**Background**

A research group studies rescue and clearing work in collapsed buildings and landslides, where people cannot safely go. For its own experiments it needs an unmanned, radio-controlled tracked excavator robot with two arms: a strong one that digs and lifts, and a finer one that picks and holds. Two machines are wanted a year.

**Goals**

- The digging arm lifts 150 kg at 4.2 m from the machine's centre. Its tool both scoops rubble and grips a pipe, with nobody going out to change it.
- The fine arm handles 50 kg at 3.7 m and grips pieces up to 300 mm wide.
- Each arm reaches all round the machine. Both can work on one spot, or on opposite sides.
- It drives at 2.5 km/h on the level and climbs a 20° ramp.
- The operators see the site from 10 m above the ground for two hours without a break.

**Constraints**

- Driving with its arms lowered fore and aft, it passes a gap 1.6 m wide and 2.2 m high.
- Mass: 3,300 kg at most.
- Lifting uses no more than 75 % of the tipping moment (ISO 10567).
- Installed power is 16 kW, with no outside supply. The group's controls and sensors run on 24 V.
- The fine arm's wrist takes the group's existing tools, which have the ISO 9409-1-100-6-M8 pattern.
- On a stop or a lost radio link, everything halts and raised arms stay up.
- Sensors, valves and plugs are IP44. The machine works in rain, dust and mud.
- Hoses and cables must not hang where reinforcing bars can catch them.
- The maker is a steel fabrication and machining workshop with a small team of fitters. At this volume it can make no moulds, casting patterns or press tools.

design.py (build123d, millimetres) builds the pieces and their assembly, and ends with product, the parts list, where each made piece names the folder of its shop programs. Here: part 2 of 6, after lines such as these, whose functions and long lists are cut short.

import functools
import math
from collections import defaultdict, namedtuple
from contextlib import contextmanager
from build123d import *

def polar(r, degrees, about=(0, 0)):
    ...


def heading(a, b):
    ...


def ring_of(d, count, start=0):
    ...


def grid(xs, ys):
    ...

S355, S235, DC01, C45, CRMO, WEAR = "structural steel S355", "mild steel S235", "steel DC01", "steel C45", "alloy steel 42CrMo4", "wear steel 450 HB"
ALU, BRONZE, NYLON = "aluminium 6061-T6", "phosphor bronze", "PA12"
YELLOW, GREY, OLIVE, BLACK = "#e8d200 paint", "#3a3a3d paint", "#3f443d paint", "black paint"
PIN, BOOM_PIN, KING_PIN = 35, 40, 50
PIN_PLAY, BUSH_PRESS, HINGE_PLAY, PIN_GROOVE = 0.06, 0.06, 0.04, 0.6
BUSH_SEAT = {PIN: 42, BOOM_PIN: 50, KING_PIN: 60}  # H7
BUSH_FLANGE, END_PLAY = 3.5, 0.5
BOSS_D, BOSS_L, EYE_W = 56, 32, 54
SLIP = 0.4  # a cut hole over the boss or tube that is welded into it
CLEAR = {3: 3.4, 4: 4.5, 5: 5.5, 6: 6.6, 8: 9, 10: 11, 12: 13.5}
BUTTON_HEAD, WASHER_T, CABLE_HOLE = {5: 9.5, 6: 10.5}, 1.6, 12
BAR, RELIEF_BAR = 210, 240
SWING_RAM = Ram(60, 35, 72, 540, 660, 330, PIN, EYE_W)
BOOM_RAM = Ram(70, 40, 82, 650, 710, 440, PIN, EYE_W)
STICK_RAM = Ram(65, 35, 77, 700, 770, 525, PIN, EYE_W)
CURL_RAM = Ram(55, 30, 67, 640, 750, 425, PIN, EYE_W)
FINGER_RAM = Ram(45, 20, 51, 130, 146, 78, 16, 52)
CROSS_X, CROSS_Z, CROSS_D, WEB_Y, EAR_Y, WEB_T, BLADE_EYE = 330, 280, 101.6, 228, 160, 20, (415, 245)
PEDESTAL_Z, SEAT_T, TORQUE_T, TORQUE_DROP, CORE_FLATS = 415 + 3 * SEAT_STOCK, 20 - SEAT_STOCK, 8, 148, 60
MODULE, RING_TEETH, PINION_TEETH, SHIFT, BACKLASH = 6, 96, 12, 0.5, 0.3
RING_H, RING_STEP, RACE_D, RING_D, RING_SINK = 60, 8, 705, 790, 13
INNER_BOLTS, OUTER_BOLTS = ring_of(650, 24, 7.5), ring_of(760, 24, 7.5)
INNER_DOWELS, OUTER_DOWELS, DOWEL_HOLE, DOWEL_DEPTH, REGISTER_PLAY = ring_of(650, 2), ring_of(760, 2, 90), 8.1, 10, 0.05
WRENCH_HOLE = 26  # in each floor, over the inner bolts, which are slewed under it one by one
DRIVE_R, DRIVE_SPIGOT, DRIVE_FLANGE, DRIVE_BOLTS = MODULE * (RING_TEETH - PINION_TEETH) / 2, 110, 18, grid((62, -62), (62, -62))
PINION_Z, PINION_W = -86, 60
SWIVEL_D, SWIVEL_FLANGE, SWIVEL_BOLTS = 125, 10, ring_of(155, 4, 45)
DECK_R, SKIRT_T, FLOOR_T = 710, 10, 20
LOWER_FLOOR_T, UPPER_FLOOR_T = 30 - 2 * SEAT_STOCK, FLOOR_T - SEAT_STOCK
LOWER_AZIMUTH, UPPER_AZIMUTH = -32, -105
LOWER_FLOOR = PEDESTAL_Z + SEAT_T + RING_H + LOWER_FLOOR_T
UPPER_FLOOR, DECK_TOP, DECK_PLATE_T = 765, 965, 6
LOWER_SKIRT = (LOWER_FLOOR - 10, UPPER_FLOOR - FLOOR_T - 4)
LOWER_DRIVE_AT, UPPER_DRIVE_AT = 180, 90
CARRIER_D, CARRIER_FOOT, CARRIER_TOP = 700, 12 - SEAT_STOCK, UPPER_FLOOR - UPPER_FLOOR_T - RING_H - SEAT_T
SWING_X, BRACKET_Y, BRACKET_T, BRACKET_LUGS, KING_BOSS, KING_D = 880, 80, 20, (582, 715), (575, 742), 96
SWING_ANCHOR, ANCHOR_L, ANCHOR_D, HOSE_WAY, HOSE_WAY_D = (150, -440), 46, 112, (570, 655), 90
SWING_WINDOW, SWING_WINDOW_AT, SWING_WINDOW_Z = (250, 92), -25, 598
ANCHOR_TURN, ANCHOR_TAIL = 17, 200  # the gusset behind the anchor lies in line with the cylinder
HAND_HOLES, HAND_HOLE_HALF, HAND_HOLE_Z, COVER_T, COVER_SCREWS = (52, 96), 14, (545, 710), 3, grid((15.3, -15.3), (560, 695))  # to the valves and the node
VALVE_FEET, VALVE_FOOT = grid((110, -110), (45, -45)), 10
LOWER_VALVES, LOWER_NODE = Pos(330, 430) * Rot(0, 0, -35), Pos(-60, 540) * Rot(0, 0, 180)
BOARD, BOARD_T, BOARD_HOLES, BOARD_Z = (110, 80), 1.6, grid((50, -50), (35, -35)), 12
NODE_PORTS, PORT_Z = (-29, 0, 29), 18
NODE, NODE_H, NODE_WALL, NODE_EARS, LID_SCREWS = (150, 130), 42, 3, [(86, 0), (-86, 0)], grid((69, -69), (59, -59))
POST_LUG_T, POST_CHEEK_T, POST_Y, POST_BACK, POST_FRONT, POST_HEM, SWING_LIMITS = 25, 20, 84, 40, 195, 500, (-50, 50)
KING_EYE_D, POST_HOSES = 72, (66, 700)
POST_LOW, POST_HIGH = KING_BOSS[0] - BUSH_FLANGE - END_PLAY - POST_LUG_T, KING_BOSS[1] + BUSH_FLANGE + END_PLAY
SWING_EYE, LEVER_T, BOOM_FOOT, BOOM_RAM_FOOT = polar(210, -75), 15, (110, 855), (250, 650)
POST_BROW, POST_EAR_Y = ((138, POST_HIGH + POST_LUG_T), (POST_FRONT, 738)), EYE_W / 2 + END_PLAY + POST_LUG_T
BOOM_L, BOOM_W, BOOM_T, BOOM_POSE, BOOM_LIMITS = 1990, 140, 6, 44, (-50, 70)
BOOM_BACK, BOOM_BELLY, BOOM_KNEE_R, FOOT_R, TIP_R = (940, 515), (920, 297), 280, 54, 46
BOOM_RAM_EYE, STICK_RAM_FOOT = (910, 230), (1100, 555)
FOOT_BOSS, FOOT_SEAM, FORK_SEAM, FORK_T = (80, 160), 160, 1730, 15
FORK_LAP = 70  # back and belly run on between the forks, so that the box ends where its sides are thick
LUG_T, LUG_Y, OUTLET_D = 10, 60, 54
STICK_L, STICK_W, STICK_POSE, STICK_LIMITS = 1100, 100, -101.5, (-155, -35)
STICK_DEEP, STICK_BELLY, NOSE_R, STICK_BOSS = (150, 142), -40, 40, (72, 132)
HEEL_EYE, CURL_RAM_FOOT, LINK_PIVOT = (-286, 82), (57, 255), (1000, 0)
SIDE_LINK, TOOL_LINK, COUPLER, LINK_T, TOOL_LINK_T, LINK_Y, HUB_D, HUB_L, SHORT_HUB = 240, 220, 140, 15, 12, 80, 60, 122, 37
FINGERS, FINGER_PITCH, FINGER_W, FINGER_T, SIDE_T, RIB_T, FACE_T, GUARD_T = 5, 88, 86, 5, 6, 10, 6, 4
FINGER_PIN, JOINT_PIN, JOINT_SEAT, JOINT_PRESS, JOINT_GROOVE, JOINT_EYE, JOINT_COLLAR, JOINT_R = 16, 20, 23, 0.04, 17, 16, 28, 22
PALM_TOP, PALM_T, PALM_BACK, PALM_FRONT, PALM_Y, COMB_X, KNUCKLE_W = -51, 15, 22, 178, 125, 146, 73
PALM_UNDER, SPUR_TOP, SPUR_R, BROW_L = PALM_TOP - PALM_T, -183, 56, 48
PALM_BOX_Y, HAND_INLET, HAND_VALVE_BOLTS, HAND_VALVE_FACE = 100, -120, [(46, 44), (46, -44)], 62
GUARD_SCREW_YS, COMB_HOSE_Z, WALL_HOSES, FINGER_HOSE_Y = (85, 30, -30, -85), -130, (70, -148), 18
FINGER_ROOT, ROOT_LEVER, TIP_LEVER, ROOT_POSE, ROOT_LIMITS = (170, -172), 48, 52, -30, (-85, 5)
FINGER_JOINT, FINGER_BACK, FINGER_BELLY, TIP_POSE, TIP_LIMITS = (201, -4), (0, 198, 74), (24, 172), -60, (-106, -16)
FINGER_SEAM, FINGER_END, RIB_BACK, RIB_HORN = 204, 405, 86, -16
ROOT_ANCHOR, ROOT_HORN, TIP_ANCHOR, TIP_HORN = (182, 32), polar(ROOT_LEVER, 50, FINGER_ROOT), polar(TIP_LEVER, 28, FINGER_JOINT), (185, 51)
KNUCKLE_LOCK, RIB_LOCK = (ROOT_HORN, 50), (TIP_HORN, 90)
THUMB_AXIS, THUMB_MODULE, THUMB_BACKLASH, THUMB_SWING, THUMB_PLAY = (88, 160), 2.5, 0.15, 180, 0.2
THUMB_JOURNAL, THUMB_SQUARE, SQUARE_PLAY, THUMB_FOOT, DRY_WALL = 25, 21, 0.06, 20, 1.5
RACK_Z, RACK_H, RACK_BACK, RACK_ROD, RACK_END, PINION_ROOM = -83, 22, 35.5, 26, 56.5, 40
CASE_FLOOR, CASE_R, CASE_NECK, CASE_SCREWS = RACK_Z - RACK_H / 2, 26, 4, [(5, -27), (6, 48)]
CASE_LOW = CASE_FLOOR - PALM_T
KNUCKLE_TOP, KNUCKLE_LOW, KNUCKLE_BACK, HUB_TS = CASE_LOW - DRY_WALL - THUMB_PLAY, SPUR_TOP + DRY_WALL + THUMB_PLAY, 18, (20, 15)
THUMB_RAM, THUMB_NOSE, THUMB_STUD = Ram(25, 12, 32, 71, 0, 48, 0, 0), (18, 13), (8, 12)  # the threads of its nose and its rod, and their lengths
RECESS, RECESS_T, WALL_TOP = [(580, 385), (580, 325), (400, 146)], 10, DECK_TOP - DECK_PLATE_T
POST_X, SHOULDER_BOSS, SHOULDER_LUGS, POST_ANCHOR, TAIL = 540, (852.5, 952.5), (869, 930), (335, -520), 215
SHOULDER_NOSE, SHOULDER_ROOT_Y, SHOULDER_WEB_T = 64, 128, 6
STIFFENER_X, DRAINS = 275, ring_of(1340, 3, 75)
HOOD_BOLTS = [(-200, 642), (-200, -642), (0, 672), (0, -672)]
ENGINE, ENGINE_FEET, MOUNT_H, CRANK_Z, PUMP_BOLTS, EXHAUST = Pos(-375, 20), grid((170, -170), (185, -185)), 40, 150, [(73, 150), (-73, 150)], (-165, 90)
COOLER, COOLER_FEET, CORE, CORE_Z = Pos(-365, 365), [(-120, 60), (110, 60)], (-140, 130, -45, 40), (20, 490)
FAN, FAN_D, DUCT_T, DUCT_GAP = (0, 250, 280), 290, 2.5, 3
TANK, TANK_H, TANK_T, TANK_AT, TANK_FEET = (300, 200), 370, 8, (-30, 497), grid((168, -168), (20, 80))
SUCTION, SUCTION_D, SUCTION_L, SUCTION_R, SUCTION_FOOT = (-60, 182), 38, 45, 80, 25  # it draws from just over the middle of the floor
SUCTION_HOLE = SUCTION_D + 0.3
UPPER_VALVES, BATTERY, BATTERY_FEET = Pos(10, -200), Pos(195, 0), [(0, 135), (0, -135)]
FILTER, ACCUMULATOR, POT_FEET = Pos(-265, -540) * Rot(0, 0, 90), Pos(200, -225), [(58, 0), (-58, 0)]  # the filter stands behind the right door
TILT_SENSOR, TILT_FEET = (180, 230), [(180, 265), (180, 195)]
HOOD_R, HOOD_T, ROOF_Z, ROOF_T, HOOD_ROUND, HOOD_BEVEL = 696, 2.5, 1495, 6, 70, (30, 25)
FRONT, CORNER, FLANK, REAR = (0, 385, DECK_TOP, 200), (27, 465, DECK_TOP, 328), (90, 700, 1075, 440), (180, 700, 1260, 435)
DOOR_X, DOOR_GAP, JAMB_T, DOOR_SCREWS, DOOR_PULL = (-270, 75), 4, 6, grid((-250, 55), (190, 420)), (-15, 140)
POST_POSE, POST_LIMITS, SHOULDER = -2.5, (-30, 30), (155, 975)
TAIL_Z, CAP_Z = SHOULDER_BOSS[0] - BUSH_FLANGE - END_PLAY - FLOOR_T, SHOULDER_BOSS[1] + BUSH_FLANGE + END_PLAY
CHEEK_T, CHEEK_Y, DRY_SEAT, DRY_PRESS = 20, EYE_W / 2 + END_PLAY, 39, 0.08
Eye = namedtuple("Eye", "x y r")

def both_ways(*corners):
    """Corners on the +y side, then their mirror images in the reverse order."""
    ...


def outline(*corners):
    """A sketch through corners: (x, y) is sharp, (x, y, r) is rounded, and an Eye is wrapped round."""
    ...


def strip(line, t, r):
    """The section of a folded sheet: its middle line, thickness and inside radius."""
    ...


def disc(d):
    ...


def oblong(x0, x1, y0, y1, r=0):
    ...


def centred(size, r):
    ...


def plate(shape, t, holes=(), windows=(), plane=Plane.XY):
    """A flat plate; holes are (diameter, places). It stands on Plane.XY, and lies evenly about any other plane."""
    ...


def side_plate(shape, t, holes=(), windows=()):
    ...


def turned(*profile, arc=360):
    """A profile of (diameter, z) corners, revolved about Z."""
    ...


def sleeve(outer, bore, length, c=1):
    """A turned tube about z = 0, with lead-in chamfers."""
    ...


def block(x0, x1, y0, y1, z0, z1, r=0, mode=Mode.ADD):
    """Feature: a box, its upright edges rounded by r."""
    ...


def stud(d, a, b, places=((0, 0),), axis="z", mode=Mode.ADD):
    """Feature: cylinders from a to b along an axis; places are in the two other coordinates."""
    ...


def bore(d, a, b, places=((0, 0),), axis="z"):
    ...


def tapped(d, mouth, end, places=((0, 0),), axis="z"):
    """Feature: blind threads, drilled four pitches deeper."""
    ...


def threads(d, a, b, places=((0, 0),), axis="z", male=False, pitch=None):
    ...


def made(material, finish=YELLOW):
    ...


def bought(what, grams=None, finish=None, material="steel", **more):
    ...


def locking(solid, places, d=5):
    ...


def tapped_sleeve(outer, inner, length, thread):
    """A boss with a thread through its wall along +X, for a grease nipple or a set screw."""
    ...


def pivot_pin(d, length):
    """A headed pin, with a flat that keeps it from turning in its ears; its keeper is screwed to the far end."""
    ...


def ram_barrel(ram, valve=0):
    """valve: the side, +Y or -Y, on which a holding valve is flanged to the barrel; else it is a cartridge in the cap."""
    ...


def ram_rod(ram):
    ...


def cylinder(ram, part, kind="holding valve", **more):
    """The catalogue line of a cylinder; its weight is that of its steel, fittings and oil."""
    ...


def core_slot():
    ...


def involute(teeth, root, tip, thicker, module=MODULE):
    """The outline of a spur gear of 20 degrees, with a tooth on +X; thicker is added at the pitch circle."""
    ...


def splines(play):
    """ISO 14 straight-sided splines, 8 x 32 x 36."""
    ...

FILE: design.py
SLEW_DRIVE = "hydraulic slew motor with planetary reducer 15:1, spring brake 800 N m, relief valves and encoder, 750 N m"


@bought(SLEW_DRIVE, 19000, "#27508c paint")
def make_slew_motor():
    with BuildPart() as part:
        block(-80, 80, -80, 80, 0, DRIVE_FLANGE, 20)
        add(turned((0, -18), (DRIVE_SPIGOT - 2, -18), (DRIVE_SPIGOT, -17), (DRIVE_SPIGOT, 1), (144, 1), (144, 70), (128, 76), (128, 130), (118, 135), (0, 135)))
        block(-85, 0, -40, 40, 80, 130, 5)
        bore(CLEAR[12], 0, DRIVE_FLANGE, DRIVE_BOLTS)
        bore(50.1, -18, 50)
    return part.part


@bought(SLEW_DRIVE, 1600, "steel", threads=threads(10, PINION_Z + 1, PINION_Z + 22))
def make_slew_shaft():
    """It ends 1 short of the pinion's face, so that the keeper clamps the pinion on the shoulder."""
    with BuildPart() as part:
        add(plate(splines(0.04), PINION_W).moved(Pos(0, 0, PINION_Z + 1)))
        stud(50, PINION_Z + PINION_W, 49.9)
        tapped(10, PINION_Z, PINION_Z + 22)
    return part.part


@made(CRMO, "blackened steel")
def make_pinion():
    pitch = MODULE * PINION_TEETH / 2
    with BuildPart() as part:
        extrude(involute(PINION_TEETH, pitch + (SHIFT - 1.25) * MODULE, pitch + (SHIFT + 1) * MODULE, -BACKLASH), amount=PINION_W, dir=(0, 0, 1))
        extrude(splines(0), amount=PINION_W, mode=Mode.SUBTRACT)
    return part.part


SWIVEL = "hydraulic swivel, 7 ports G1/2, with 12-way slip ring 30 A and absolute encoder"


@bought(SWIVEL, 10500, GREY)
def make_swivel_sleeve():
    with BuildPart() as part:
        add(turned((80.2, -105), (SWIVEL_D, -105), (SWIVEL_D, 0), (180, 0), (180, SWIVEL_FLANGE), (SWIVEL_D, SWIVEL_FLANGE), (SWIVEL_D, 48), (80, 48), (80, 72), (0, 72), (0, 35.2), (92.2, 35.2), (92.2, 24.8), (80.2, 24.8)))
        bore(CLEAR[10], 0, SWIVEL_FLANGE, SWIVEL_BOLTS)
    return part.part


@bought(SWIVEL, 6000, "steel")
def make_swivel_core():
    with BuildPart() as part:
        stud(80, -TORQUE_DROP - 2, 35)
        stud(92, 25, 35)
        for y in (CORE_FLATS / 2, -CORE_FLATS / 2 - 20):
            block(-40, 40, y, y + 20, -TORQUE_DROP - 2, TORQUE_T + 3 - TORQUE_DROP, mode=Mode.SUBTRACT)
    return part.part


def spread(place, points):
    """Where the points of a placed unit fall in plan."""
    return [tuple((place * Pos(*p)).position)[:2] for p in points]


def stage_holes(azimuth, wrench_at):
    motor = Rot(0, 0, azimuth) * Pos(DRIVE_R, 0)
    ring = [(CLEAR[12], OUTER_BOLTS), (DOWEL_HOLE, OUTER_DOWELS), (WRENCH_HOLE, [polar(math.hypot(*INNER_BOLTS[0]), wrench_at)])]
    return ring + [(SWIVEL_D + 1, [(0, 0)]), (10, SWIVEL_BOLTS), (DRIVE_SPIGOT + REGISTER_PLAY, spread(motor, [(0, 0)])), (12, spread(motor, DRIVE_BOLTS))]


# ======== Lower deck

@made(S355)
def make_lower_floor():
    holes = [(PIN, [SWING_ANCHOR]), (10, spread(LOWER_VALVES, VALVE_FEET)), (6, spread(LOWER_NODE, NODE_EARS)), (25, DRAINS)]
    holes.append((64, spread(Rot(0, 0, UPPER_AZIMUTH - LOWER_AZIMUTH), [POST_ANCHOR])))  # reaches the keeper under the upper deck
    return plate(disc(2 * (DECK_R - SKIRT_T)), LOWER_FLOOR_T, stage_holes(LOWER_DRIVE_AT, HAND_HOLES[1]) + holes)


def rolled(r, t, z0, z1, start, end, windows=()):
    """Plate rolled to the outer radius r, between two azimuths; windows are (from, to, z0, z1)."""
    def band(r0, r1, a, b, low, high):
        return turned((2 * r0, low), (2 * r1, low), (2 * r1, high), (2 * r0, high), arc=b - a).rotate(Axis.Z, a)
    with BuildPart() as part:
        add(band(r - t, r, start, end, z0, z1))
        for window in windows:
            add(band(r - 2 * t, r + t, *window), mode=Mode.SUBTRACT)
    return part.part


SKIRT_GAP = math.degrees(math.asin((BRACKET_Y + BRACKET_T) / (DECK_R - SKIRT_T)))


def cover_screws(azimuth):
    return [Rot(0, 0, azimuth + angle) * Pos(DECK_R + COVER_T, 0, z) * Rot(0, 90, 0) for angle, z in COVER_SCREWS]


@made(S355)
def make_lower_skirt_left():
    with BuildPart() as part:
        add(rolled(DECK_R, SKIRT_T, *LOWER_SKIRT, SKIRT_GAP, 180, [(a - HAND_HOLE_HALF, a + HAND_HOLE_HALF, *HAND_HOLE_Z) for a in HAND_HOLES]))
        with Locations(*[spot for a in HAND_HOLES for spot in cover_screws(a)]):
            Hole(3, 2 * SKIRT_T)
    return part.part


@made(S235)
def make_skirt_cover():
    with BuildPart() as part:
        add(rolled(DECK_R + COVER_T, COVER_T, HAND_HOLE_Z[0] - 12, HAND_HOLE_Z[1] + 12, -HAND_HOLE_HALF - 2.5, HAND_HOLE_HALF + 2.5))
        with Locations(*cover_screws(0)):
            Hole(CLEAR[6] / 2, SKIRT_T)
    return part.part


@made(S355)
def make_lower_skirt_right():
    """The swing cylinder's window is cut in the flat, so its walls point at the deck's axis."""
    with BuildPart() as part:
        add(rolled(DECK_R, SKIRT_T, *LOWER_SKIRT, -180, -SKIRT_GAP))
        for r in (DECK_R - 3 * SKIRT_T, DECK_R + SKIRT_T):
            with BuildSketch(Plane(Rot(0, 0, SWING_WINDOW_AT) * Pos(r, 0, SWING_WINDOW_Z) * Plane.YZ.location)):
                RectangleRounded(SWING_WINDOW[0] * r / DECK_R, SWING_WINDOW[1], 30)
        loft(mode=Mode.SUBTRACT)
    return part.part


@made(S355)
def make_bracket_web():
    top = BRACKET_LUGS[1] + FLOOR_T
    return side_plate(outline((420, LOWER_FLOOR), (DECK_R + 12, LOWER_FLOOR), (DECK_R + 12, BRACKET_LUGS[0], 12), (800, BRACKET_LUGS[0]), (800, top), (500, top), (420, LOWER_FLOOR + 90)), BRACKET_T, [(HOSE_WAY_D, [HOSE_WAY])])


def grommet(d, t):
    return turned((d - 6, 2), (d + 8, 2), (d + 8, 0), (d, 0), (d, -t), (d + 6, -t), (d + 2, -t - 3), (d - 6, -t - 3))


@bought("rubber grommet for a 90 hole in 20 plate", 32, "black rubber", "rubber")
def make_large_grommet():
    return grommet(HOSE_WAY_D, BRACKET_T)


@made(S355)
def make_bracket_lug():
    return plate(outline(*both_ways(Eye(SWING_X, 0, BRACKET_Y), (620, BRACKET_Y))), FLOOR_T, [(KING_D + SLIP, [(SWING_X, 0)])], [oblong(725, 790, -60, 60, 20)])


@made(S355)
def make_bracket_nose():
    """Shuts a side of the bracket between the lugs."""
    return side_plate(oblong(800, SWING_X + 8, BRACKET_LUGS[0] + FLOOR_T, BRACKET_LUGS[1]), SKIRT_T)


@made(S355)
def make_king_boss():
    return tapped_sleeve(KING_D, BUSH_SEAT[KING_PIN], KING_BOSS[1] - KING_BOSS[0], 6)


ANCHOR_H = ANCHOR_L + EYE_W + 2 * END_PLAY


@made(S355)
def make_anchor_foot():
    return turned((PIN, 1), (PIN + 2, 0), (ANCHOR_D, 0), (ANCHOR_D, 20), (60, ANCHOR_L), (PIN + 2, ANCHOR_L), (PIN, ANCHOR_L - 1))


@made(S355)
def make_anchor_gusset():
    return side_plate(oblong(-ANCHOR_TAIL, -ANCHOR_D / 2 - 12, 0, ANCHOR_H), WEB_T)


@made(S355)
def make_lower_anchor_lug():
    return plate(outline(*both_ways(Eye(0, 0, 38), (-ANCHOR_TAIL, 22, 6))), LEVER_T, [(PIN, [(0, 0)])])


@made(S355)
def make_upper_anchor_lug():
    """Reaches from the skirt over the eye of the shoulder's swing cylinder."""
    with BuildPart() as part:
        add(plate(outline(Eye(*POST_ANCHOR, 38), polar(200, -110, POST_ANCHOR), polar(200, -45, POST_ANCHOR)), LEVER_T, [(PIN, [POST_ANCHOR])]))
        stud(2 * (DECK_R - SKIRT_T), 0, LEVER_T, mode=Mode.INTERSECT)
    return part.part


@made(CRMO)
def make_anchor_pin():
    """Its keeper lies sunk in the upper floor, clear of the deck that slews below."""
    return pivot_pin(PIN, ANCHOR_H + LEVER_T)


@made(CRMO)
def make_lower_anchor_pin():
    return pivot_pin(PIN, ANCHOR_H + LEVER_T + LOWER_FLOOR_T)


@made(S355)
def make_carrier_foot():
    return plate(disc(RING_D + 14), CARRIER_FOOT, [(CARRIER_D - 2 * SKIRT_T, [(0, 0)]), (CLEAR[12], OUTER_BOLTS)])


@made(S355)
def make_carrier_wall():
    return rolled(CARRIER_D / 2, SKIRT_T, LOWER_FLOOR + CARRIER_FOOT, CARRIER_TOP, 0, 180, [(a - 13, a + 15, 552, 645) for a in HAND_HOLES])


@made(S355)
def make_carrier_seat():
    return plate(disc(CARRIER_D + 24), SEAT_T, [(600, [(0, 0)]), (12, INNER_BOLTS), (DOWEL_HOLE, INNER_DOWELS)])


@made(S355)
def make_carrier_bar():
    with BuildPart() as part:
        add(plate(disc(CARRIER_D - 2 * SKIRT_T), TORQUE_T, windows=[core_slot()]))
        block(-65, 65, -DECK_R, DECK_R, 0, TORQUE_T, mode=Mode.INTERSECT)
    return part.part


def valve_bank():
    with BuildPart() as part:
        block(-122, 122, -60, 60, 0, VALVE_FOOT, 8)
        block(-95, 95, -60, 60, 0, 95)
        for x in range(-90, 90, 37):
            block(x, x + 32, -50, 50, 95, 150, 4)
        bore(CLEAR[10], 0, VALVE_FOOT, VALVE_FEET)
    return part.part


@bought("valve block: 5 fast proportional valves (slew, swing, boom, stick, curl), CAN, 24 V 2.5 A, with shut-off valve", 24000, "blackened steel")
def make_lower_valve_block():
    return valve_bank()


@made("FR4", "green")
def make_node_board():
    return plate(oblong(-BOARD[0] / 2, BOARD[0] / 2, -BOARD[1] / 2, BOARD[1] / 2), BOARD_T, [(3.2, BOARD_HOLES)])


def node_plan(inset=0):
    x, y = NODE[0] / 2 - inset, NODE[1] / 2 - inset
    return -x, x, -y, y


@made(NYLON, "grey plastic")
def make_node_box():
    with BuildPart() as part:
        block(*node_plan(), 0, NODE_H, 6)
        block(-96, 96, -12, 12, 0, 5, 6)
        block(*node_plan(NODE_WALL), NODE_WALL, NODE_H, 3, Mode.SUBTRACT)
        stud(9, 0, NODE_H, LID_SCREWS)
        stud(7, 0, BOARD_Z, BOARD_HOLES)
        bore(2.3, NODE_H - 10, NODE_H, LID_SCREWS)
        bore(2.3, BOARD_Z - 9.5, BOARD_Z, BOARD_HOLES)
        bore(CLEAR[6], 0, 5, NODE_EARS)
        bore(CABLE_HOLE, 0, NODE[1], grid(NODE_PORTS, [PORT_Z]), "y")
        bore(CABLE_HOLE, 0, -NODE[1], [(0, PORT_Z)], "y")
    return part.part


@made(ALU, "aluminium")
def make_node_lid():
    return plate(oblong(*node_plan(), 6), NODE_WALL, [(CLEAR[3], LID_SCREWS)])


# ======== Swing post

@made(S355)
def make_post_cheek():
    neck = BOOM_FOOT[0] + 50, BOOM_FOOT[0] - 50
    top, (front, brow) = POST_BROW[0][1], POST_BROW[1]
    shape = outline((POST_BACK, POST_HEM, 20), (front, POST_HEM), (front, brow), (neck[0], brow + 20, 30), Eye(*BOOM_FOOT, 50), (neck[1], top, 10), (POST_BACK, top, 5))
    return side_plate(shape, POST_CHEEK_T, [(BOOM_PIN, [BOOM_FOOT])])


@made(S355)
def make_post_top_lug():
    return plate(outline(*both_ways(Eye(0, 0, 74), (POST_BACK, POST_Y), (POST_BROW[0][0], POST_Y))), POST_LUG_T, [(KING_EYE_D + SLIP, [(0, 0)])])


@made(S355)
def make_post_foot():
    return plate(outline(*both_ways(Eye(0, 0, 74), (POST_BACK, POST_Y), (POST_FRONT - POST_CHEEK_T, POST_Y))), POST_LUG_T, [(KING_EYE_D + SLIP, [(0, 0)])])


@made(S355)
def make_king_eye():
    return sleeve(KING_EYE_D, KING_PIN, POST_LUG_T)


@made(S355)
def make_post_lever():
    y = -POST_Y - POST_CHEEK_T
    return plate(outline((POST_BACK + 5, y), Eye(*SWING_EYE, 38), (POST_FRONT - 5, y - 20, 10), (POST_FRONT - 5, y)), POST_CHEEK_T, [(PIN, [SWING_EYE])])


POST_FACE_TOP = polar(LUG_T, heading(*POST_BROW) - 90, POST_BROW[1])[1]


@made(S355)
def make_post_face():
    return plate(oblong(-POST_Y, POST_Y, POST_HEM, POST_FACE_TOP), POST_CHEEK_T, windows=[oblong(POST_HOSES[0] - 11, 2 * POST_Y, POST_HOSES[1] - 24, POST_HIGH, 10)], plane=Plane.YZ)


@made(S355)
def make_post_brow():
    return plate(oblong(0, math.dist(*POST_BROW) - 6, -POST_Y, POST_Y), LUG_T)


@made(S355)
def make_post_ear():
    shape = outline(Eye(*BOOM_RAM_FOOT, 40), (POST_FRONT, BOOM_RAM_FOOT[1] + 38), (POST_FRONT, POST_HEM + 15), (POST_FRONT + 12, POST_HEM + 15))
    return side_plate(shape, POST_LUG_T, [(PIN, [BOOM_RAM_FOOT])])


@made(CRMO)
def make_king_pin():
    return pivot_pin(KING_PIN, POST_HIGH + POST_LUG_T - POST_LOW)


@made(CRMO)
def make_horn_pin():
    return pivot_pin(PIN, EYE_W + 2 * (END_PLAY + POST_CHEEK_T))


@made(CRMO)
def make_post_pin():
    return pivot_pin(PIN, 2 * POST_EAR_Y)


@made(CRMO)
def make_boom_foot_pin():
    return pivot_pin(BOOM_PIN, 2 * (POST_Y + POST_CHEEK_T))


# ======== Boom

def boom_edge(knee, x, inward=0):
    """The point at x on the boom's back or belly, whose straights run from the knee to the round ends."""
    side = 1 if knee == BOOM_BACK else -1
    end, r, way = ((0, 0), FOOT_R, -1) if x < knee[0] else ((BOOM_L, 0), TIP_R, 1)
    slope = heading(knee, end) + side * way * math.degrees(math.asin(r / math.dist(knee, end)))
    return polar(inward, slope - 90 * side * way, (x, knee[1] + (x - knee[0]) * math.tan(math.radians(slope))))


def boom_flange(knee, start, side):
    """The back or the belly: a rolled plate between the sides, flush with their edge."""
    a, b = (boom_edge(knee, x, BOOM_T / 2) for x in (start, FORK_SEAM + FORK_LAP))
    rise, fall = heading(boom_edge(knee, start), knee), heading(knee, boom_edge(knee, FORK_SEAM))
    middle = polar(BOOM_T / 2 / math.cos(math.radians(rise - fall) / 2), (rise + fall) / 2 - 90 * side, knee)
    return side_plate(strip([a, middle, b], BOOM_T, BOOM_KNEE_R - (BOOM_T if side > 0 else 0)), BOOM_W - 2 * BOOM_T)


def boom_outline():
    end = BOOM_L - 110
    return outline(Eye(0, 0, FOOT_R), (*BOOM_BELLY, BOOM_KNEE_R), boom_edge(BOOM_BELLY, end - 20), boom_edge(BOOM_BACK, end + 20), (*BOOM_BACK, BOOM_KNEE_R))


@made(S355)
def make_boom_side():
    return side_plate(boom_outline(), BOOM_T, [(FOOT_BOSS[0] + SLIP, [(0, 0)])])


def hose_outlet():
    point = boom_edge(BOOM_BACK, STICK_RAM_FOOT[0] + 40)
    return pitched(point, heading(BOOM_BACK, point))


@bought("rubber grommet for a 54 hole in 6 plate", 12, "black rubber", "rubber")
def make_grommet():
    return grommet(OUTLET_D, BOOM_T)


@made(S355)
def make_boom_back():
    with BuildPart() as part:
        add(boom_flange(BOOM_BACK, 110, 1))
        with Locations(hose_outlet()):
            Hole(OUTLET_D / 2, 2 * BOOM_T)
    return part.part


@made(S355)
def make_boom_belly():
    return boom_flange(BOOM_BELLY, 60, -1)


@made(S355)
def make_boom_doubler():
    return side_plate(outline(Eye(0, 0, FOOT_R), boom_edge(BOOM_BELLY, FOOT_SEAM + 25), boom_edge(BOOM_BACK, FOOT_SEAM - 35)), BOOM_T, [(FOOT_BOSS[0] + SLIP, [(0, 0)])])


@made(S355)
def make_boom_fork():
    return side_plate(outline(Eye(BOOM_L, 0, TIP_R), boom_edge(BOOM_BACK, FORK_SEAM + 30), boom_edge(BOOM_BELLY, FORK_SEAM - 20)), FORK_T, [(BOOM_PIN, [(BOOM_L, 0)])])


@made(S355)
def make_boom_foot_boss():
    return tapped_sleeve(FOOT_BOSS[0], BUSH_SEAT[BOOM_PIN], FOOT_BOSS[1], 6)


@made(S355)
def make_boom_back_lug():
    shape = outline(boom_edge(BOOM_BACK, 1260, 20), Eye(*STICK_RAM_FOOT, 42), (880, 470))
    return side_plate(shape, LUG_T, [(BOSS_D + SLIP, [STICK_RAM_FOOT])], [boom_outline()])


@made(S355)
def make_boom_belly_lug():
    shape = outline(boom_edge(BOOM_BELLY, 700, 12), Eye(*BOOM_RAM_EYE, 42), boom_edge(BOOM_BELLY, 1150, 12), (BOOM_BELLY[0], BOOM_BELLY[1] + 30))
    return side_plate(shape, LUG_T, [(BOSS_D + SLIP, [BOOM_RAM_EYE])], [boom_outline()])


@made(CRMO)
def make_lug_pin():
    return pivot_pin(PIN, 2 * LUG_Y)


@made(CRMO)
def make_boom_tip_pin():
    return pivot_pin(BOOM_PIN, BOOM_W + 2 * FORK_T)


# ======== Stick and tool linkage

STICK_NOSE = (STICK_L - 140, NOSE_R + 4)


@made(S355)
def make_stick_side():
    shape = outline((70, STICK_BELLY), Eye(STICK_L, 0, NOSE_R), STICK_NOSE, STICK_DEEP, (70, STICK_DEEP[1]))
    return side_plate(shape, BOOM_T, [(HUB_D + SLIP, [LINK_PIVOT, (STICK_L, 0)])])


@made(S355)
def make_stick_back():
    """Runs on over both nose bosses, so that the box is shut where the tool linkage bends it; the hole reaches a grease nipple."""
    line = [(x, z - BOOM_T / 2) for x, z in (STICK_DEEP, STICK_NOSE, (STICK_L, NOSE_R))]
    with BuildPart() as part:
        add(side_plate(strip(line, BOOM_T, 2 * BOOM_T), STICK_W - 2 * BOOM_T))
        with Locations(pitched(STICK_NOSE, heading(*line[1:])) * Pos(LINK_PIVOT[0] - STICK_NOSE[0], 0)):
            Hole(9, 2 * BOOM_T)
    return part.part


@made(S355)
def make_stick_belly():
    return plate(oblong(70, STICK_L, BOOM_T - STICK_W / 2, STICK_W / 2 - BOOM_T), BOOM_T, windows=[oblong(870, 975, -22, 22, 18)])


@made(S355)
def make_stick_heel():
    shape = outline(Eye(*HEEL_EYE, 42), (-120, 10, 200), Eye(0, 0, 50), (115, STICK_BELLY), (200, 136), (105, 175, 60), Eye(*CURL_RAM_FOOT, 42), (-130, 255, 650))
    return side_plate(shape, LUG_T, [(STICK_BOSS[0] + SLIP, [(0, 0)]), (BOSS_D + SLIP, [HEEL_EYE, CURL_RAM_FOOT])])


@made(S355)
def make_stick_boss():
    return tapped_sleeve(STICK_BOSS[0], BUSH_SEAT[BOOM_PIN], STICK_BOSS[1], 6)


@made(S355)
def make_link_boss():
    return tapped_sleeve(HUB_D, BUSH_SEAT[PIN], HUB_L, 6)


@made(S355)
def make_short_link_boss():
    return sleeve(HUB_D, DRY_SEAT, SHORT_HUB)


@made(S355)
def make_side_link():
    shape = outline(Eye(0, 0, 35), (SIDE_LINK / 2, 50, 130), Eye(SIDE_LINK, 0, 35), (SIDE_LINK / 2, 135, 170))
    return side_plate(shape, LINK_T, [(PIN, [(0, 0), (SIDE_LINK, 0)])])


@made(S355)
def make_tool_link():
    shape = outline(*both_ways(Eye(0, 0, 41), (60, 24, 40), (TOOL_LINK - 60, 24, 40), Eye(TOOL_LINK, 0, 41)))
    return side_plate(shape, TOOL_LINK_T, [(HUB_D + SLIP, [(0, 0), (TOOL_LINK, 0)])])


@made(CRMO)
def make_link_pin():
    return pivot_pin(PIN, 2 * LINK_Y)


@cylinder(SWING_RAM, "barrel")
def make_swing_barrel():
    return ram_barrel(SWING_RAM)


@cylinder(SWING_RAM, "rod")
def make_swing_rod():
    return ram_rod(SWING_RAM)


@cylinder(BOOM_RAM, "barrel")
def make_boom_barrel():
    return ram_barrel(BOOM_RAM)


@cylinder(BOOM_RAM, "rod")
def make_boom_rod():
    return ram_rod(BOOM_RAM)


@cylinder(STICK_RAM, "barrel")
def make_stick_barrel():
    return ram_barrel(STICK_RAM)


@cylinder(STICK_RAM, "rod")
def make_stick_rod():
    return ram_rod(STICK_RAM)


@cylinder(CURL_RAM, "barrel")
def make_curl_barrel():
    return ram_barrel(CURL_RAM)


@cylinder(CURL_RAM, "rod")
def make_curl_rod():
    return ram_rod(CURL_RAM)


@cylinder(FINGER_RAM, "barrel", threads=threads(5, -JOINT_EYE, -JOINT_PIN / 2, axis="x"))
def make_finger_barrel():
    """Its eye takes a finger's joint pin, and has a thread for that pin's keeper screw."""
    with BuildPart() as part:
        add(ram_barrel(FINGER_RAM))
        stud(2 * JOINT_EYE, -FINGER_RAM.eye_w / 2, FINGER_RAM.eye_w / 2)
        bore(JOINT_PIN + JOINT_PRESS + HINGE_PLAY, -FINGER_W, FINGER_W)
        bore(5, -JOINT_EYE, 0, axis="x")
    return part.part


@cylinder(FINGER_RAM, "rod")
def make_finger_rod():
    return ram_rod(FINGER_RAM)


# ======== Hand

FINGER_YS = [FINGER_PITCH * (k - FINGERS // 2) for k in range(FINGERS)]
HAND_Y, RIB_Y, THUMB_OFFSET, COMB_BACK = FINGER_YS[-1] + FINGER_W / 2, (KNUCKLE_W - RIB_T) / 2, FINGER_YS[-1] - THUMB_AXIS[1], COMB_X - PALM_T
COMB_HOSES = [y - math.copysign(FINGER_HOSE_Y, y) for y in FINGER_YS[1:-1]]


def guarded(shape, holes):
    """The palm or the heel, with threads for the guard in its rear edge."""
    with BuildPart() as part:
        add(plate(shape, PALM_T, holes))
        tapped(6, PALM_BACK, PALM_BACK + 10, grid(GUARD_SCREW_YS, [PALM_T / 2]), "x")
    return part.part


@made(S355)
def make_palm():
    return guarded(outline(*both_ways((PALM_BACK, PALM_Y, 12), (COMB_BACK, PALM_Y, 12), (PALM_FRONT, LINK_Y + 10, 12))), [(CLEAR[10], HAND_VALVE_BOLTS)])


@made(S355)
def make_palm_heel():
    """The scoop's heel; its two spurs carry the feet of the swivel shafts."""
    shape = outline(*both_ways((PALM_BACK, PALM_BOX_Y - 2), (THUMB_AXIS[0] - SPUR_R, PALM_BOX_Y - 2, 4), Eye(*THUMB_AXIS, SPUR_R), (COMB_X, PALM_Y)))
    return guarded(shape, [(THUMB_FOOT + 2 * DRY_WALL, both_ways(THUMB_AXIS))])


@made(S355)
def make_coupler_ear():
    return side_plate(outline(Eye(0, 0, 38), (24, PALM_TOP), (172, PALM_TOP), Eye(COUPLER, 0, 38)), LINK_T, [(PIN, [(0, 0), (COUPLER, 0)])])


@made(S355)
def make_palm_comb():
    ways = [centred((22, 24), 6).moved(Pos(y, COMB_HOSE_Z)) for y in COMB_HOSES]
    return plate(oblong(-PALM_Y, PALM_Y, SPUR_TOP, PALM_UNDER), PALM_T, windows=ways, plane=Plane.YZ)

@made(S355)
def make_palm_wall():
    step = THUMB_AXIS[0] + CASE_NECK
    shape = outline((PALM_BACK, PALM_UNDER), (PALM_BACK, SPUR_TOP), (COMB_BACK, SPUR_TOP), (COMB_BACK, CASE_LOW), (step, CASE_LOW), (step, PALM_UNDER))
    return side_plate(shape, RIB_T, windows=[centred((44, 24), 10).moved(Pos(*WALL_HOSES))])


@made(S355)
def make_palm_brow():
    """Carries the fingers' backs on to the palm, over the knuckles; its upper edge lies on the comb."""
    sill = PALM_T / math.cos(math.radians(ROOT_POSE))
    return plate(outline(*both_ways((sill, PALM_Y + SLIP), (0, PALM_Y + SLIP), (0, HAND_Y), (BROW_L, HAND_Y, 4))), FINGER_T)


@bought("valve manifold: 12 miniature proportional valves, two of them with holding and relief valves, CAN, 24 V 1.5 A, with accelerometer", 2900, YELLOW, threads=threads(10, PALM_UNDER, PALM_UNDER - 16, HAND_VALVE_BOLTS))
def make_hand_manifold():
    with BuildPart() as part:
        block(PALM_BACK + 1, HAND_VALVE_FACE, -84, 84, PALM_UNDER - 46, PALM_UNDER, 4)
        block(PALM_BACK + 1, HAND_VALVE_FACE, -32, 32, PALM_UNDER - 94, PALM_UNDER, 4)
        tapped(10, PALM_UNDER, PALM_UNDER - 16, HAND_VALVE_BOLTS)
    return part.part


GUARD_SCREWS = grid(GUARD_SCREW_YS, (PALM_TOP - PALM_T / 2, SPUR_TOP - PALM_T / 2))


@made(S355)
def make_palm_guard():
    """Shuts the palm's back, over the manifold and the swivels' cylinders."""
    shape = oblong(-PALM_BOX_Y, PALM_BOX_Y, SPUR_TOP - PALM_T, PALM_TOP, 4)
    return plate(shape, GUARD_T, [(CLEAR[6], GUARD_SCREWS)], [centred((44, 24), 10).moved(Pos(0, HAND_INLET))], Plane.YZ)


THUMB_PITCH_R, RACK_PITCH = THUMB_MODULE * PINION_TEETH / 2, THUMB_MODULE * math.pi
RACK_LINE, RACK_TRAVEL = THUMB_PITCH_R + SHIFT * THUMB_MODULE, THUMB_PITCH_R * math.radians(THUMB_SWING)
CASE_INSIDE, RACK_TAIL = PALM_BOX_Y - RIB_T - THUMB_AXIS[1], -RACK_TRAVEL - RACK_PITCH / 2


def case_plan(side=1):
    front, end = COMB_BACK - THUMB_AXIS[0], HAND_Y - THUMB_AXIS[1]
    return outline(Eye(0, 0, CASE_R), (CASE_NECK, side * (CASE_INSIDE + 2 * RIB_T), 12), (CASE_NECK, side * CASE_INSIDE), (front, side * CASE_INSIDE), (front, side * end), (CASE_NECK, side * end, 10))


def swivel_case(side):
    """Holds rack and pinion in grease; the cylinder screws into its inner end."""
    with BuildPart() as part:
        add(plate(case_plan(side), PALM_UNDER - CASE_LOW, [(THUMB_JOURNAL + 2 * DRY_WALL, [(0, 0)])]).moved(Pos(0, 0, CASE_LOW)))
        bore(PINION_ROOM, CASE_FLOOR, PALM_UNDER)
        block(RACK_LINE - THUMB_MODULE - THUMB_PLAY, RACK_BACK + PIN_PLAY, -RACK_END, RACK_END, CASE_FLOOR, PALM_UNDER, 5.5, Mode.SUBTRACT)
        tapped(THUMB_NOSE[0], side * CASE_INSIDE, side * (CASE_INSIDE + THUMB_NOSE[1] + 3), [(RACK_ROD, RACK_Z)], "y")
        tapped(5, PALM_UNDER, PALM_UNDER - 10, [(x, side * y) for x, y in CASE_SCREWS])
    return part.part


@made(S355)
def make_swivel_case_left():
    return swivel_case(1)


@made(S355)
def make_swivel_case_right():
    return swivel_case(-1)


@made(S355)
def make_swivel_case_lid():
    return plate(case_plan(), GUARD_T, [(CLEAR[5], CASE_SCREWS)], [oblong(-50, 50, 2 * CASE_INSIDE, PALM_Y + 1 - THUMB_AXIS[1])])


SHAFT_STEPS = SPUR_TOP - PALM_T + 1, KNUCKLE_TOP - HUB_TS[0], CASE_FLOOR + THUMB_PLAY


@made(CRMO, "blackened steel")
def make_swivel_shaft():
    """A pinion, a journal, the square that turns the knuckle, and a foot."""
    foot, neck, low = SHAFT_STEPS
    small, large = THUMB_FOOT - HINGE_PLAY, THUMB_JOURNAL - HINGE_PLAY
    teeth = involute(PINION_TEETH, RACK_LINE - 1.25 * THUMB_MODULE, RACK_LINE + THUMB_MODULE, -THUMB_BACKLASH, THUMB_MODULE)
    with BuildPart() as part:
        add(turned((0, foot), (small - 2, foot), (small, foot + 2), (small, neck), (large - 2, neck), (large, neck + 1), (large, low), (0, low)))
        extrude(teeth.moved(Pos(0, 0, low)), amount=PALM_UNDER - THUMB_PLAY - low, dir=(0, 0, 1))
        with BuildSketch(Plane.XY.offset(neck)):
            Circle(THUMB_JOURNAL)
            Rectangle(THUMB_SQUARE, THUMB_SQUARE, mode=Mode.SUBTRACT)
        extrude(amount=HUB_TS[0] + 1, mode=Mode.SUBTRACT)
    return part.part


@made(CRMO, "blackened steel")
def make_swivel_rack():
    """Its pitch line lies along Y, with its first tooth on the origin."""
    flank = [(x, RACK_PITCH / 4 + x * math.tan(math.radians(20))) for x in (1.25 * THUMB_MODULE, -THUMB_MODULE)]
    teeth = [(x, y - k * RACK_PITCH) for k in range(PINION_TEETH // 2 + 1) for x, y in both_ways(*flank)]
    root, back, height = flank[0][0], RACK_BACK - RACK_LINE, RACK_H - THUMB_PLAY
    with BuildPart() as part:
        add(plate(outline((back, RACK_PITCH / 2), (root, RACK_PITCH / 2), *teeth, (root, RACK_TAIL), (back, RACK_TAIL)), height).moved(Pos(0, 0, -height / 2)))
        tapped(THUMB_STUD[0], RACK_TAIL, RACK_TAIL + THUMB_STUD[1] + 3, [(RACK_ROD - RACK_LINE, 0)], "y")
    return part.part


THUMB_CYLINDER = f"screw-in hydraulic cylinder 25/12 x {THUMB_RAM.stroke}, double-acting, {BAR} bar, nose M18 x 1.5, rod end M8, with magnetic stroke encoder"
THUMB_BORE, THUMB_PISTON = 5 - THUMB_RAM.barrel, 12


@bought(THUMB_CYLINDER, 260, "blackened steel", threads=threads(THUMB_NOSE[0], 0, THUMB_NOSE[1], male=True))
def make_swivel_barrel():
    """It stands under its shoulder, with its nose up."""
    with BuildPart() as part:
        stud(THUMB_RAM.outer, -THUMB_RAM.barrel, 0)
        stud(THUMB_NOSE[0], 0, THUMB_NOSE[1])
        bore(THUMB_RAM.bore, THUMB_BORE, THUMB_BORE + THUMB_PISTON + THUMB_RAM.stroke)
        bore(THUMB_RAM.rod + 0.1, THUMB_BORE, THUMB_NOSE[1])
    return part.part


@bought(THUMB_CYLINDER, 115, "chrome", threads=threads(THUMB_STUD[0], 0, THUMB_STUD[1], male=True))
def make_swivel_rod():
    end = CASE_INSIDE - RACK_TAIL + THUMB_BORE + (THUMB_RAM.stroke - RACK_TRAVEL) / 2
    with BuildPart() as part:
        stud(THUMB_RAM.bore - 0.1, end, end + THUMB_PISTON)
        stud(THUMB_RAM.rod, end, 0)
        stud(THUMB_STUD[0], 0, THUMB_STUD[1])
    return part.part


def flanged_bush(d):
    seat = d + 2 * DRY_WALL + DRY_PRESS
    return turned((d, -PALM_T), (seat - 0.8, -PALM_T), (seat, 0.6 - PALM_T), (seat, 0), (d + 10, 0), (d + 10, DRY_WALL), (d + 1, DRY_WALL), (d, DRY_WALL - 0.5))


@bought("wrapped flanged bush ISO 3547, 25 x 28 x 16.5, PTFE on steel, 140 MPa sliding", 20, "steel")
def make_journal_bush():
    return flanged_bush(THUMB_JOURNAL)


@bought("wrapped flanged bush ISO 3547, 20 x 23 x 16.5, PTFE on steel, 140 MPa sliding", 16, "steel")
def make_foot_bush():
    return flanged_bush(THUMB_FOOT)


@bought("wrapped bush ISO 3547, 20 x 23 x 10, PTFE on steel, 140 MPa sliding", 8, "steel")
def make_finger_bush():
    return sleeve(JOINT_SEAT + DRY_PRESS, JOINT_PIN + JOINT_PRESS + HINGE_PLAY, RIB_T, 0.4)


def knuckle_ear(*back):
    shape = outline(Eye(*FINGER_ROOT, JOINT_R), Eye(*ROOT_HORN, 17), *back)
    return locking(side_plate(shape, RIB_T, [(JOINT_SEAT, [FINGER_ROOT]), (FINGER_PIN, [ROOT_HORN])]), [KNUCKLE_LOCK])


@made(S355)
def make_knuckle_ear():
    return knuckle_ear((COMB_X, KNUCKLE_TOP), (COMB_X, FINGER_ROOT[1] - JOINT_R))


@made(S355)
def make_swivel_ear():
    back = THUMB_AXIS[0] + KNUCKLE_BACK
    return knuckle_ear((COMB_X, KNUCKLE_TOP), (back, KNUCKLE_TOP), (back, KNUCKLE_LOW), (COMB_X + 2, KNUCKLE_LOW, 4))


def hub_plan():
    inner, outer, front = THUMB_OFFSET - RIB_Y + RIB_T / 2, THUMB_OFFSET + RIB_Y - RIB_T / 2, COMB_X - THUMB_AXIS[0]
    return outline(Eye(0, 0, 24), (KNUCKLE_BACK, -24, 6), (KNUCKLE_BACK, inner), (front, inner), (front, outer), (KNUCKLE_BACK, outer))


@made(S355)
def make_upper_knuckle_hub():
    return plate(hub_plan(), HUB_TS[0], windows=[outline(*ring_of((THUMB_SQUARE + SQUARE_PLAY) * math.sqrt(2), 4))])


@made(S355)
def make_lower_knuckle_hub():
    return plate(hub_plan(), HUB_TS[1], [(THUMB_FOOT, [(0, 0)])])


@made(S355)
def make_pin_collar():
    return tapped_sleeve(JOINT_COLLAR, JOINT_PIN + 0.1, FINGER_RAM.eye_w, 5)


@made(S355)
def make_finger_side():
    a, b, top = FINGER_BACK
    flank = outline((a, top), (a - 16, top - 16, 10), Eye(0, 0, JOINT_R), (FINGER_BELLY[1], -JOINT_R), Eye(*FINGER_JOINT, JOINT_R), Eye(*TIP_ANCHOR, 19), (b, top))
    return side_plate(flank, SIDE_T, [(JOINT_PIN, [(0, 0), ROOT_ANCHOR, FINGER_JOINT, TIP_ANCHOR])])


@made(S355)
def make_finger_back():
    return plate(oblong(*FINGER_BACK[:2], SIDE_T - FINGER_W / 2, FINGER_W / 2 - SIDE_T), FINGER_T)


@made(WEAR)
def make_finger_belly():
    return plate(oblong(*FINGER_BELLY, SIDE_T - FINGER_W / 2, FINGER_W / 2 - SIDE_T), FINGER_T)


FINGER_FACE, SHIELD_Z = [(30, -9), (FINGER_SEAM, 22), (FINGER_END, 8)], RIB_BACK - GUARD_T - 3


def finger_room():
    """All that lies in front of the back of a finger's face plate."""
    (a, b, c), up = FINGER_FACE, FACE_T / 2 + 0.05
    a = polar(-2, heading(a, b), a)
    return outline((a[0], a[1] + up), (b[0], b[1] + up, 4 * FACE_T), (c[0], c[1] + up), (c[0], -60), (a[0], -60))


@made(S355)
def make_finger_rib():
    """The notch passes the pin of its cylinder's barrel."""
    notch = [(RIB_HORN, TIP_LEVER + 13, 4), (TIP_LEVER, TIP_LEVER + 13, 28), (TIP_LEVER, JOINT_R, 13)]
    shape = outline(Eye(0, 0, JOINT_R), (FINGER_FACE[0][0], -14), (FINGER_SEAM, 0), (FINGER_SEAM, RIB_BACK, 4), (RIB_HORN, RIB_BACK, 8), *notch)
    return locking(side_plate(shape, RIB_T, [(JOINT_SEAT, [(0, 0)]), (FINGER_PIN, [TIP_HORN])], [finger_room()]), [RIB_LOCK])


@made(WEAR)
def make_finger_shield():
    """Lies between the ribs, and keeps the ground off the cylinder."""
    return plate(oblong(RIB_HORN + 8, FINGER_SEAM, RIB_T / 2 - RIB_Y, RIB_Y - RIB_T / 2), GUARD_T)


@made(WEAR)
def make_finger_end_wall():
    """Shuts that room toward the tip; water drains under it."""
    return plate(oblong(RIB_T / 2 - RIB_Y, RIB_Y - RIB_T / 2, FINGER_FACE[1][1] + FACE_T, SHIELD_Z), GUARD_T, plane=Plane.YZ)


@made(WEAR)
def make_finger_tip():
    return side_plate(outline((FINGER_SEAM, 0), (FINGER_END, 0), (FINGER_END, 17), (FINGER_SEAM + 52, 92, 30), (FINGER_SEAM, 74)), RIB_T, windows=[finger_room()])


@made(WEAR)
def make_finger_face():
    return side_plate(strip(FINGER_FACE, FACE_T, 3 * FACE_T), FINGER_W)


# ======== Upper deck

def tank_places():
    return [Pos(TANK_AT[0], TANK_AT[1]), Pos(TANK_AT[0], -TANK_AT[1]) * Rot(0, 0, 180)]


@made(S355)
def make_upper_floor():
    units = [(ENGINE, ENGINE_FEET), (COOLER, COOLER_FEET), (UPPER_VALVES, VALVE_FEET), (BATTERY, BATTERY_FEET), (FILTER, POT_FEET), (ACCUMULATOR * Rot(0, 0, 90), POT_FEET), *[(place, TANK_FEET) for place in tank_places()]]
    return plate(disc(2 * DECK_R), UPPER_FLOOR_T, stage_holes(UPPER_DRIVE_AT, -105) + [(BOSS_D, [POST_ANCHOR]), (6, TILT_FEET), (78, [(POST_X, 0)]), (25, DRAINS), (10, [p for unit in units for p in spread(*unit)])])


RECESS_ANGLE = math.degrees(math.acos(RECESS[0][0] / (DECK_R - SKIRT_T)))


@made(S355)
def make_upper_skirt():
    return rolled(DECK_R, SKIRT_T, UPPER_FLOOR, WALL_TOP, RECESS_ANGLE, 180)


def recess_plan():
    tip = polar(DECK_R - SKIRT_T, RECESS_ANGLE)[1]
    return strip(both_ways(*[(x - RECESS_T / 2, y) for x, y in [(RECESS[0][0], tip), *RECESS[1:]]]), RECESS_T, 15)


@made(S355)
def make_recess_wall():
    with BuildPart() as part:
        add(plate(recess_plan(), WALL_TOP - UPPER_FLOOR).moved(Pos(0, 0, UPPER_FLOOR)))
        add(plate(oblong(-124, 124, SHOULDER_BOSS[0] - 28, SHOULDER_BOSS[0], 8), 1000, plane=Plane.YZ), mode=Mode.SUBTRACT)
        hose_way = plate(oblong(-15, 15, SHOULDER_LUGS[0] + FLOOR_T, SHOULDER_LUGS[1], 14), 1000, plane=Plane.YZ)
        add([hose_way.moved(side) for side in sides(77)], mode=Mode.SUBTRACT)
    return part.part


@made(S355)
def make_wall_stiffener():
    """Backs a shoulder lug, and leads its push or pull into the wall's slanting wings."""
    wing = RECESS[1][1] - 25
    bolts = [p for p in OUTER_BOLTS if p[0] > STIFFENER_X]
    with BuildPart() as part:
        add(plate(outline(*both_ways((STIFFENER_X, wing), (POST_X + 30, wing))), FLOOR_T, [(22, bolts), (30, [polar(-TAIL, POST_POSE, (POST_X, 0))])], [recess_plan()]))
    return part.solids().sort_by(Axis.X)[0]


SHOULDER_ROOT = (RECESS[2][0], SHOULDER_ROOT_Y)
SHOULDER_SPLAY = heading(SHOULDER_ROOT, (POST_X, 0)) + math.degrees(math.asin(SHOULDER_NOSE / math.dist(SHOULDER_ROOT, (POST_X, 0))))


@made(S355)
def make_shoulder_lug():
    return plate(outline(*both_ways(Eye(POST_X, 0, SHOULDER_NOSE), SHOULDER_ROOT)), FLOOR_T, [(84 + SLIP, [(POST_X, 0)])])


@made(S355)
def make_shoulder_web():
    """A side of the bracket: it ties the lugs together, and shuts in the hoses and the post's tail."""
    return side_plate(oblong(0, 154, TAIL_Z - 14, SHOULDER_LUGS[1] + FLOOR_T), SHOULDER_WEB_T)


@made(S355)
def make_shoulder_boss():
    return tapped_sleeve(84, BUSH_SEAT[KING_PIN], SHOULDER_BOSS[1] - SHOULDER_BOSS[0], 6)


@made(S355)
def make_hood_lug():
    with BuildPart() as part:
        add(plate(disc(2 * (DECK_R - SKIRT_T)), 12, [(8, HOOD_BOLTS)]))
        block(HOOD_BOLTS[0][0] - 25, 25, 622, DECK_R, 0, 12, mode=Mode.INTERSECT)
    return part.part


# ======== Power pack and electrics

@bought("rubber engine mount 50 x 40, M10 stud and M10 thread", 210, "black rubber", threads=threads(10, 0, -18, male=True) + threads(10, MOUNT_H, MOUNT_H - 17))
def make_engine_mount():
    with BuildPart() as part:
        stud(50, 0, MOUNT_H)
        stud(10, -18, 0)
        tapped(10, MOUNT_H, MOUNT_H - 17)
    return part.part


@bought("three-cylinder diesel engine 0.9 L, 16 kW at 3200 rpm, with 12 V 60 A alternator, starter, fan, air cleaner and silencer", 92000, "#4a5866 paint", threads=threads(12, -235, -212, PUMP_BOLTS, "y"))
def make_engine():
    with BuildPart() as part:
        block(-95, 95, -150, 150, -12, 70, 25)
        block(-115, 115, -170, 170, 70, 250, 15)
        block(-80, 80, -165, 165, 250, 410, 12)
        block(-60, 60, -150, 150, 410, 465, 25)
        for y in (185, -185):
            block(-190, 190, y - 22, y + 22, 0, 10, 10)
            block(-100, 100, y - 22, y + 22, 0, 110)
        stud(290, -235, -165, [(0, CRANK_Z)], "y")
        stud(120, 165, 215, [(0, CRANK_Z), (0, 280)], "y")
        stud(110, 50, 160, [(128, 310)], "y")
        stud(80, -160, 0, [(135, 150)], "y")
        stud(110, -150, 30, [(118, 400)], "y")
        stud(120, -140, 140, [(EXHAUST[0] + 30, 370)], "y")
        stud(36, 370, 600, [EXHAUST])
        bore(32, 440, 600, [EXHAUST])
        bore(CLEAR[10], 0, 10, ENGINE_FEET)
        stud(80, 215, 270, [(0, 280)], "y")
        blade = side_plate(outline((30, -15), (FAN_D / 2, -42, 15), (FAN_D / 2, 42, 15), (30, 15)), 3).rotate(Axis.X, 25)
        add([blade.moved(Pos(*FAN) * Rot(0, 60 * k, 0)) for k in range(6)])
        bore(101.6, -235, -222, [(0, CRANK_Z)], "y")  # SAE B pump pad: 101.6 pilot, two bolts 146 apart
        tapped(12, -235, -212, PUMP_BOLTS, "y")
    return part.part


@bought("variable axial piston pump 21 cm3, 210 bar, 65 L/min, SAE B flange, with 14 kW power control, coupling and pilot pump", 19000, BLACK)
def make_pump():
    with BuildPart() as part:
        add(side_plate(outline(Eye(*PUMP_BOLTS[0], 16), Eye(0, CRANK_Z + 1, 60), Eye(*PUMP_BOLTS[1], 16), Eye(0, CRANK_Z - 1, 60)), 16, [(CLEAR[12], PUMP_BOLTS)]).moved(Pos(0, -243, 0)))
        stud(101.5, -235, -225, [(0, CRANK_Z)], "y")
        stud(118, -410, -250, [(0, CRANK_Z)], "y")
        stud(80, -460, -410, [(0, CRANK_Z)], "y")
        block(-30, 30, -400, -310, CRANK_Z, CRANK_Z + 100, 6)
        block(0, 60, -475, -400, CRANK_Z - 28, CRANK_Z + 28, 6)  # suction port
    return part.part


@bought("radiator and oil cooler, side by side, 24 kW at 0.55 m3/s of air, with fan shroud", 15000, "aluminium", "aluminium")
def make_cooler():
    x, y, z = (COOLER.inverse() * ENGINE * Pos(0, 0, MOUNT_H) * Pos(*FAN)).position
    x0, x1, front, _ = CORE
    with BuildPart() as part:
        block(x0, x1, front - 24, front, *CORE_Z)
        stud(FAN_D + 26, y - 15, front - 22, [(x, z)], "y")
        block(x0 + 2, x1 - 2, front - 22, front, CORE_Z[0] + 45, CORE_Z[1] - 8, mode=Mode.SUBTRACT)
        bore(FAN_D + 22, y - 15, front - 24, [(x, z)], "y")
        bore(250, y, front, [(x, z)], "y")
        block(*CORE, *CORE_Z)
        for x, y in COOLER_FEET:
            block(x - 18, x + 18, 15, y + 16, 0, VALVE_FOOT)
        block(x0, x1, 15, CORE[3], 0, CORE_Z[0])
        for x in range(-120, 110, 20):
            block(x, x + 12, *CORE[2:], 70, 440, mode=Mode.SUBTRACT)
        bore(CLEAR[10], 0, VALVE_FOOT, COOLER_FEET)
    return part.part


# The duct shuts the room behind the cooler off from the bay, so that its hot air can only leave by the left vent
DUCT_X = [COOLER.position.X + x for x in (CORE[0] - DUCT_GAP, CORE[1] + DUCT_GAP)]
DUCT_Y, DUCT_TOP = COOLER.position.Y + CORE[2] - 8, UPPER_FLOOR + CORE_Z[1] + DUCT_GAP


def duct_wall(plan, low):
    """A wall on a plan outline. The low one stands on the floor; the high one lifts off with the housing."""
    with BuildPart() as part:
        if low:
            block(*plan, UPPER_FLOOR, WALL_TOP - DUCT_GAP)
        else:
            block(*plan, DECK_TOP, DUCT_TOP)
    return part.part


def chord(r, offset):
    return math.sqrt(r ** 2 - offset ** 2)


@made(DC01)
def make_duct_side_sill():
    x = DUCT_X[1]
    return duct_wall((x, x + DUCT_T, DUCT_Y, chord(DECK_R - SKIRT_T, x)), True)


@made(DC01)
def make_duct_rear_sill():
    return duct_wall((-chord(DECK_R - SKIRT_T, DUCT_Y + DUCT_T), DUCT_X[0], DUCT_Y, DUCT_Y + DUCT_T), True)


@made(DC01)
def make_duct_rear():
    return duct_wall((-chord(HOOD_R, DUCT_Y + DUCT_T), DUCT_X[0], DUCT_Y, DUCT_Y + DUCT_T), False)


def flank_y(z):
    _, r, low, top = FLANK
    return r + (top - r) * (z - low) / (ROOF_Z - low)


DUCT_EAVE = flank_y(DUCT_TOP + DUCT_T) - JAMB_T - DUCT_GAP


@made(DC01)
def make_duct_side():
    y = chord(HOOD_R, DUCT_X[1]) - DUCT_GAP
    knee = DUCT_TOP - (y - DUCT_EAVE) / (flank_y(0) - flank_y(1))
    return plate(outline((DUCT_Y, DECK_TOP), (y, DECK_TOP), (y, knee), (DUCT_EAVE, DUCT_TOP), (DUCT_Y, DUCT_TOP)), DUCT_T, plane=Plane.YZ.offset(DUCT_X[1] + DUCT_T / 2))


@made(DC01)
def make_duct_lid():
    with BuildPart() as part:
        block(-HOOD_R, DUCT_X[1] + DUCT_T, DUCT_Y, DUCT_EAVE, DUCT_TOP, DUCT_TOP + DUCT_T)
        stud(2 * HOOD_R - 1, DUCT_TOP, DUCT_TOP + DUCT_T, mode=Mode.INTERSECT)
    return part.part


def tank_plan(inset=0):
    return oblong(inset - TANK[0] / 2, TANK[0] / 2 - inset, inset - TANK[1] / 2, TANK[1] / 2 - inset, 10 - inset)


@made(S355, GREY)
def make_tank_shell():
    return plate(tank_plan(), TANK_H, windows=[tank_plan(5)])


@made(S355, GREY)
def make_oil_tank_shell():
    with BuildPart() as part:
        add(make_tank_shell())
        bore(SUCTION_HOLE, 0, TANK[0], [SUCTION], "x")
    return part.part


@made(S235, GREY)
def make_suction_stub():
    with BuildPart() as part:
        with BuildLine(Plane.XZ):
            FilletPolyline((0, SUCTION_FOOT), (0, SUCTION[1]), (TANK[0] / 2 + SUCTION_L, SUCTION[1]), radius=SUCTION_R)
        with BuildSketch(Plane.XY.offset(SUCTION_FOOT)):
            Circle(SUCTION_D / 2)
            Circle(SUCTION_D / 2 - 3, mode=Mode.SUBTRACT)
        sweep()
    return part.part
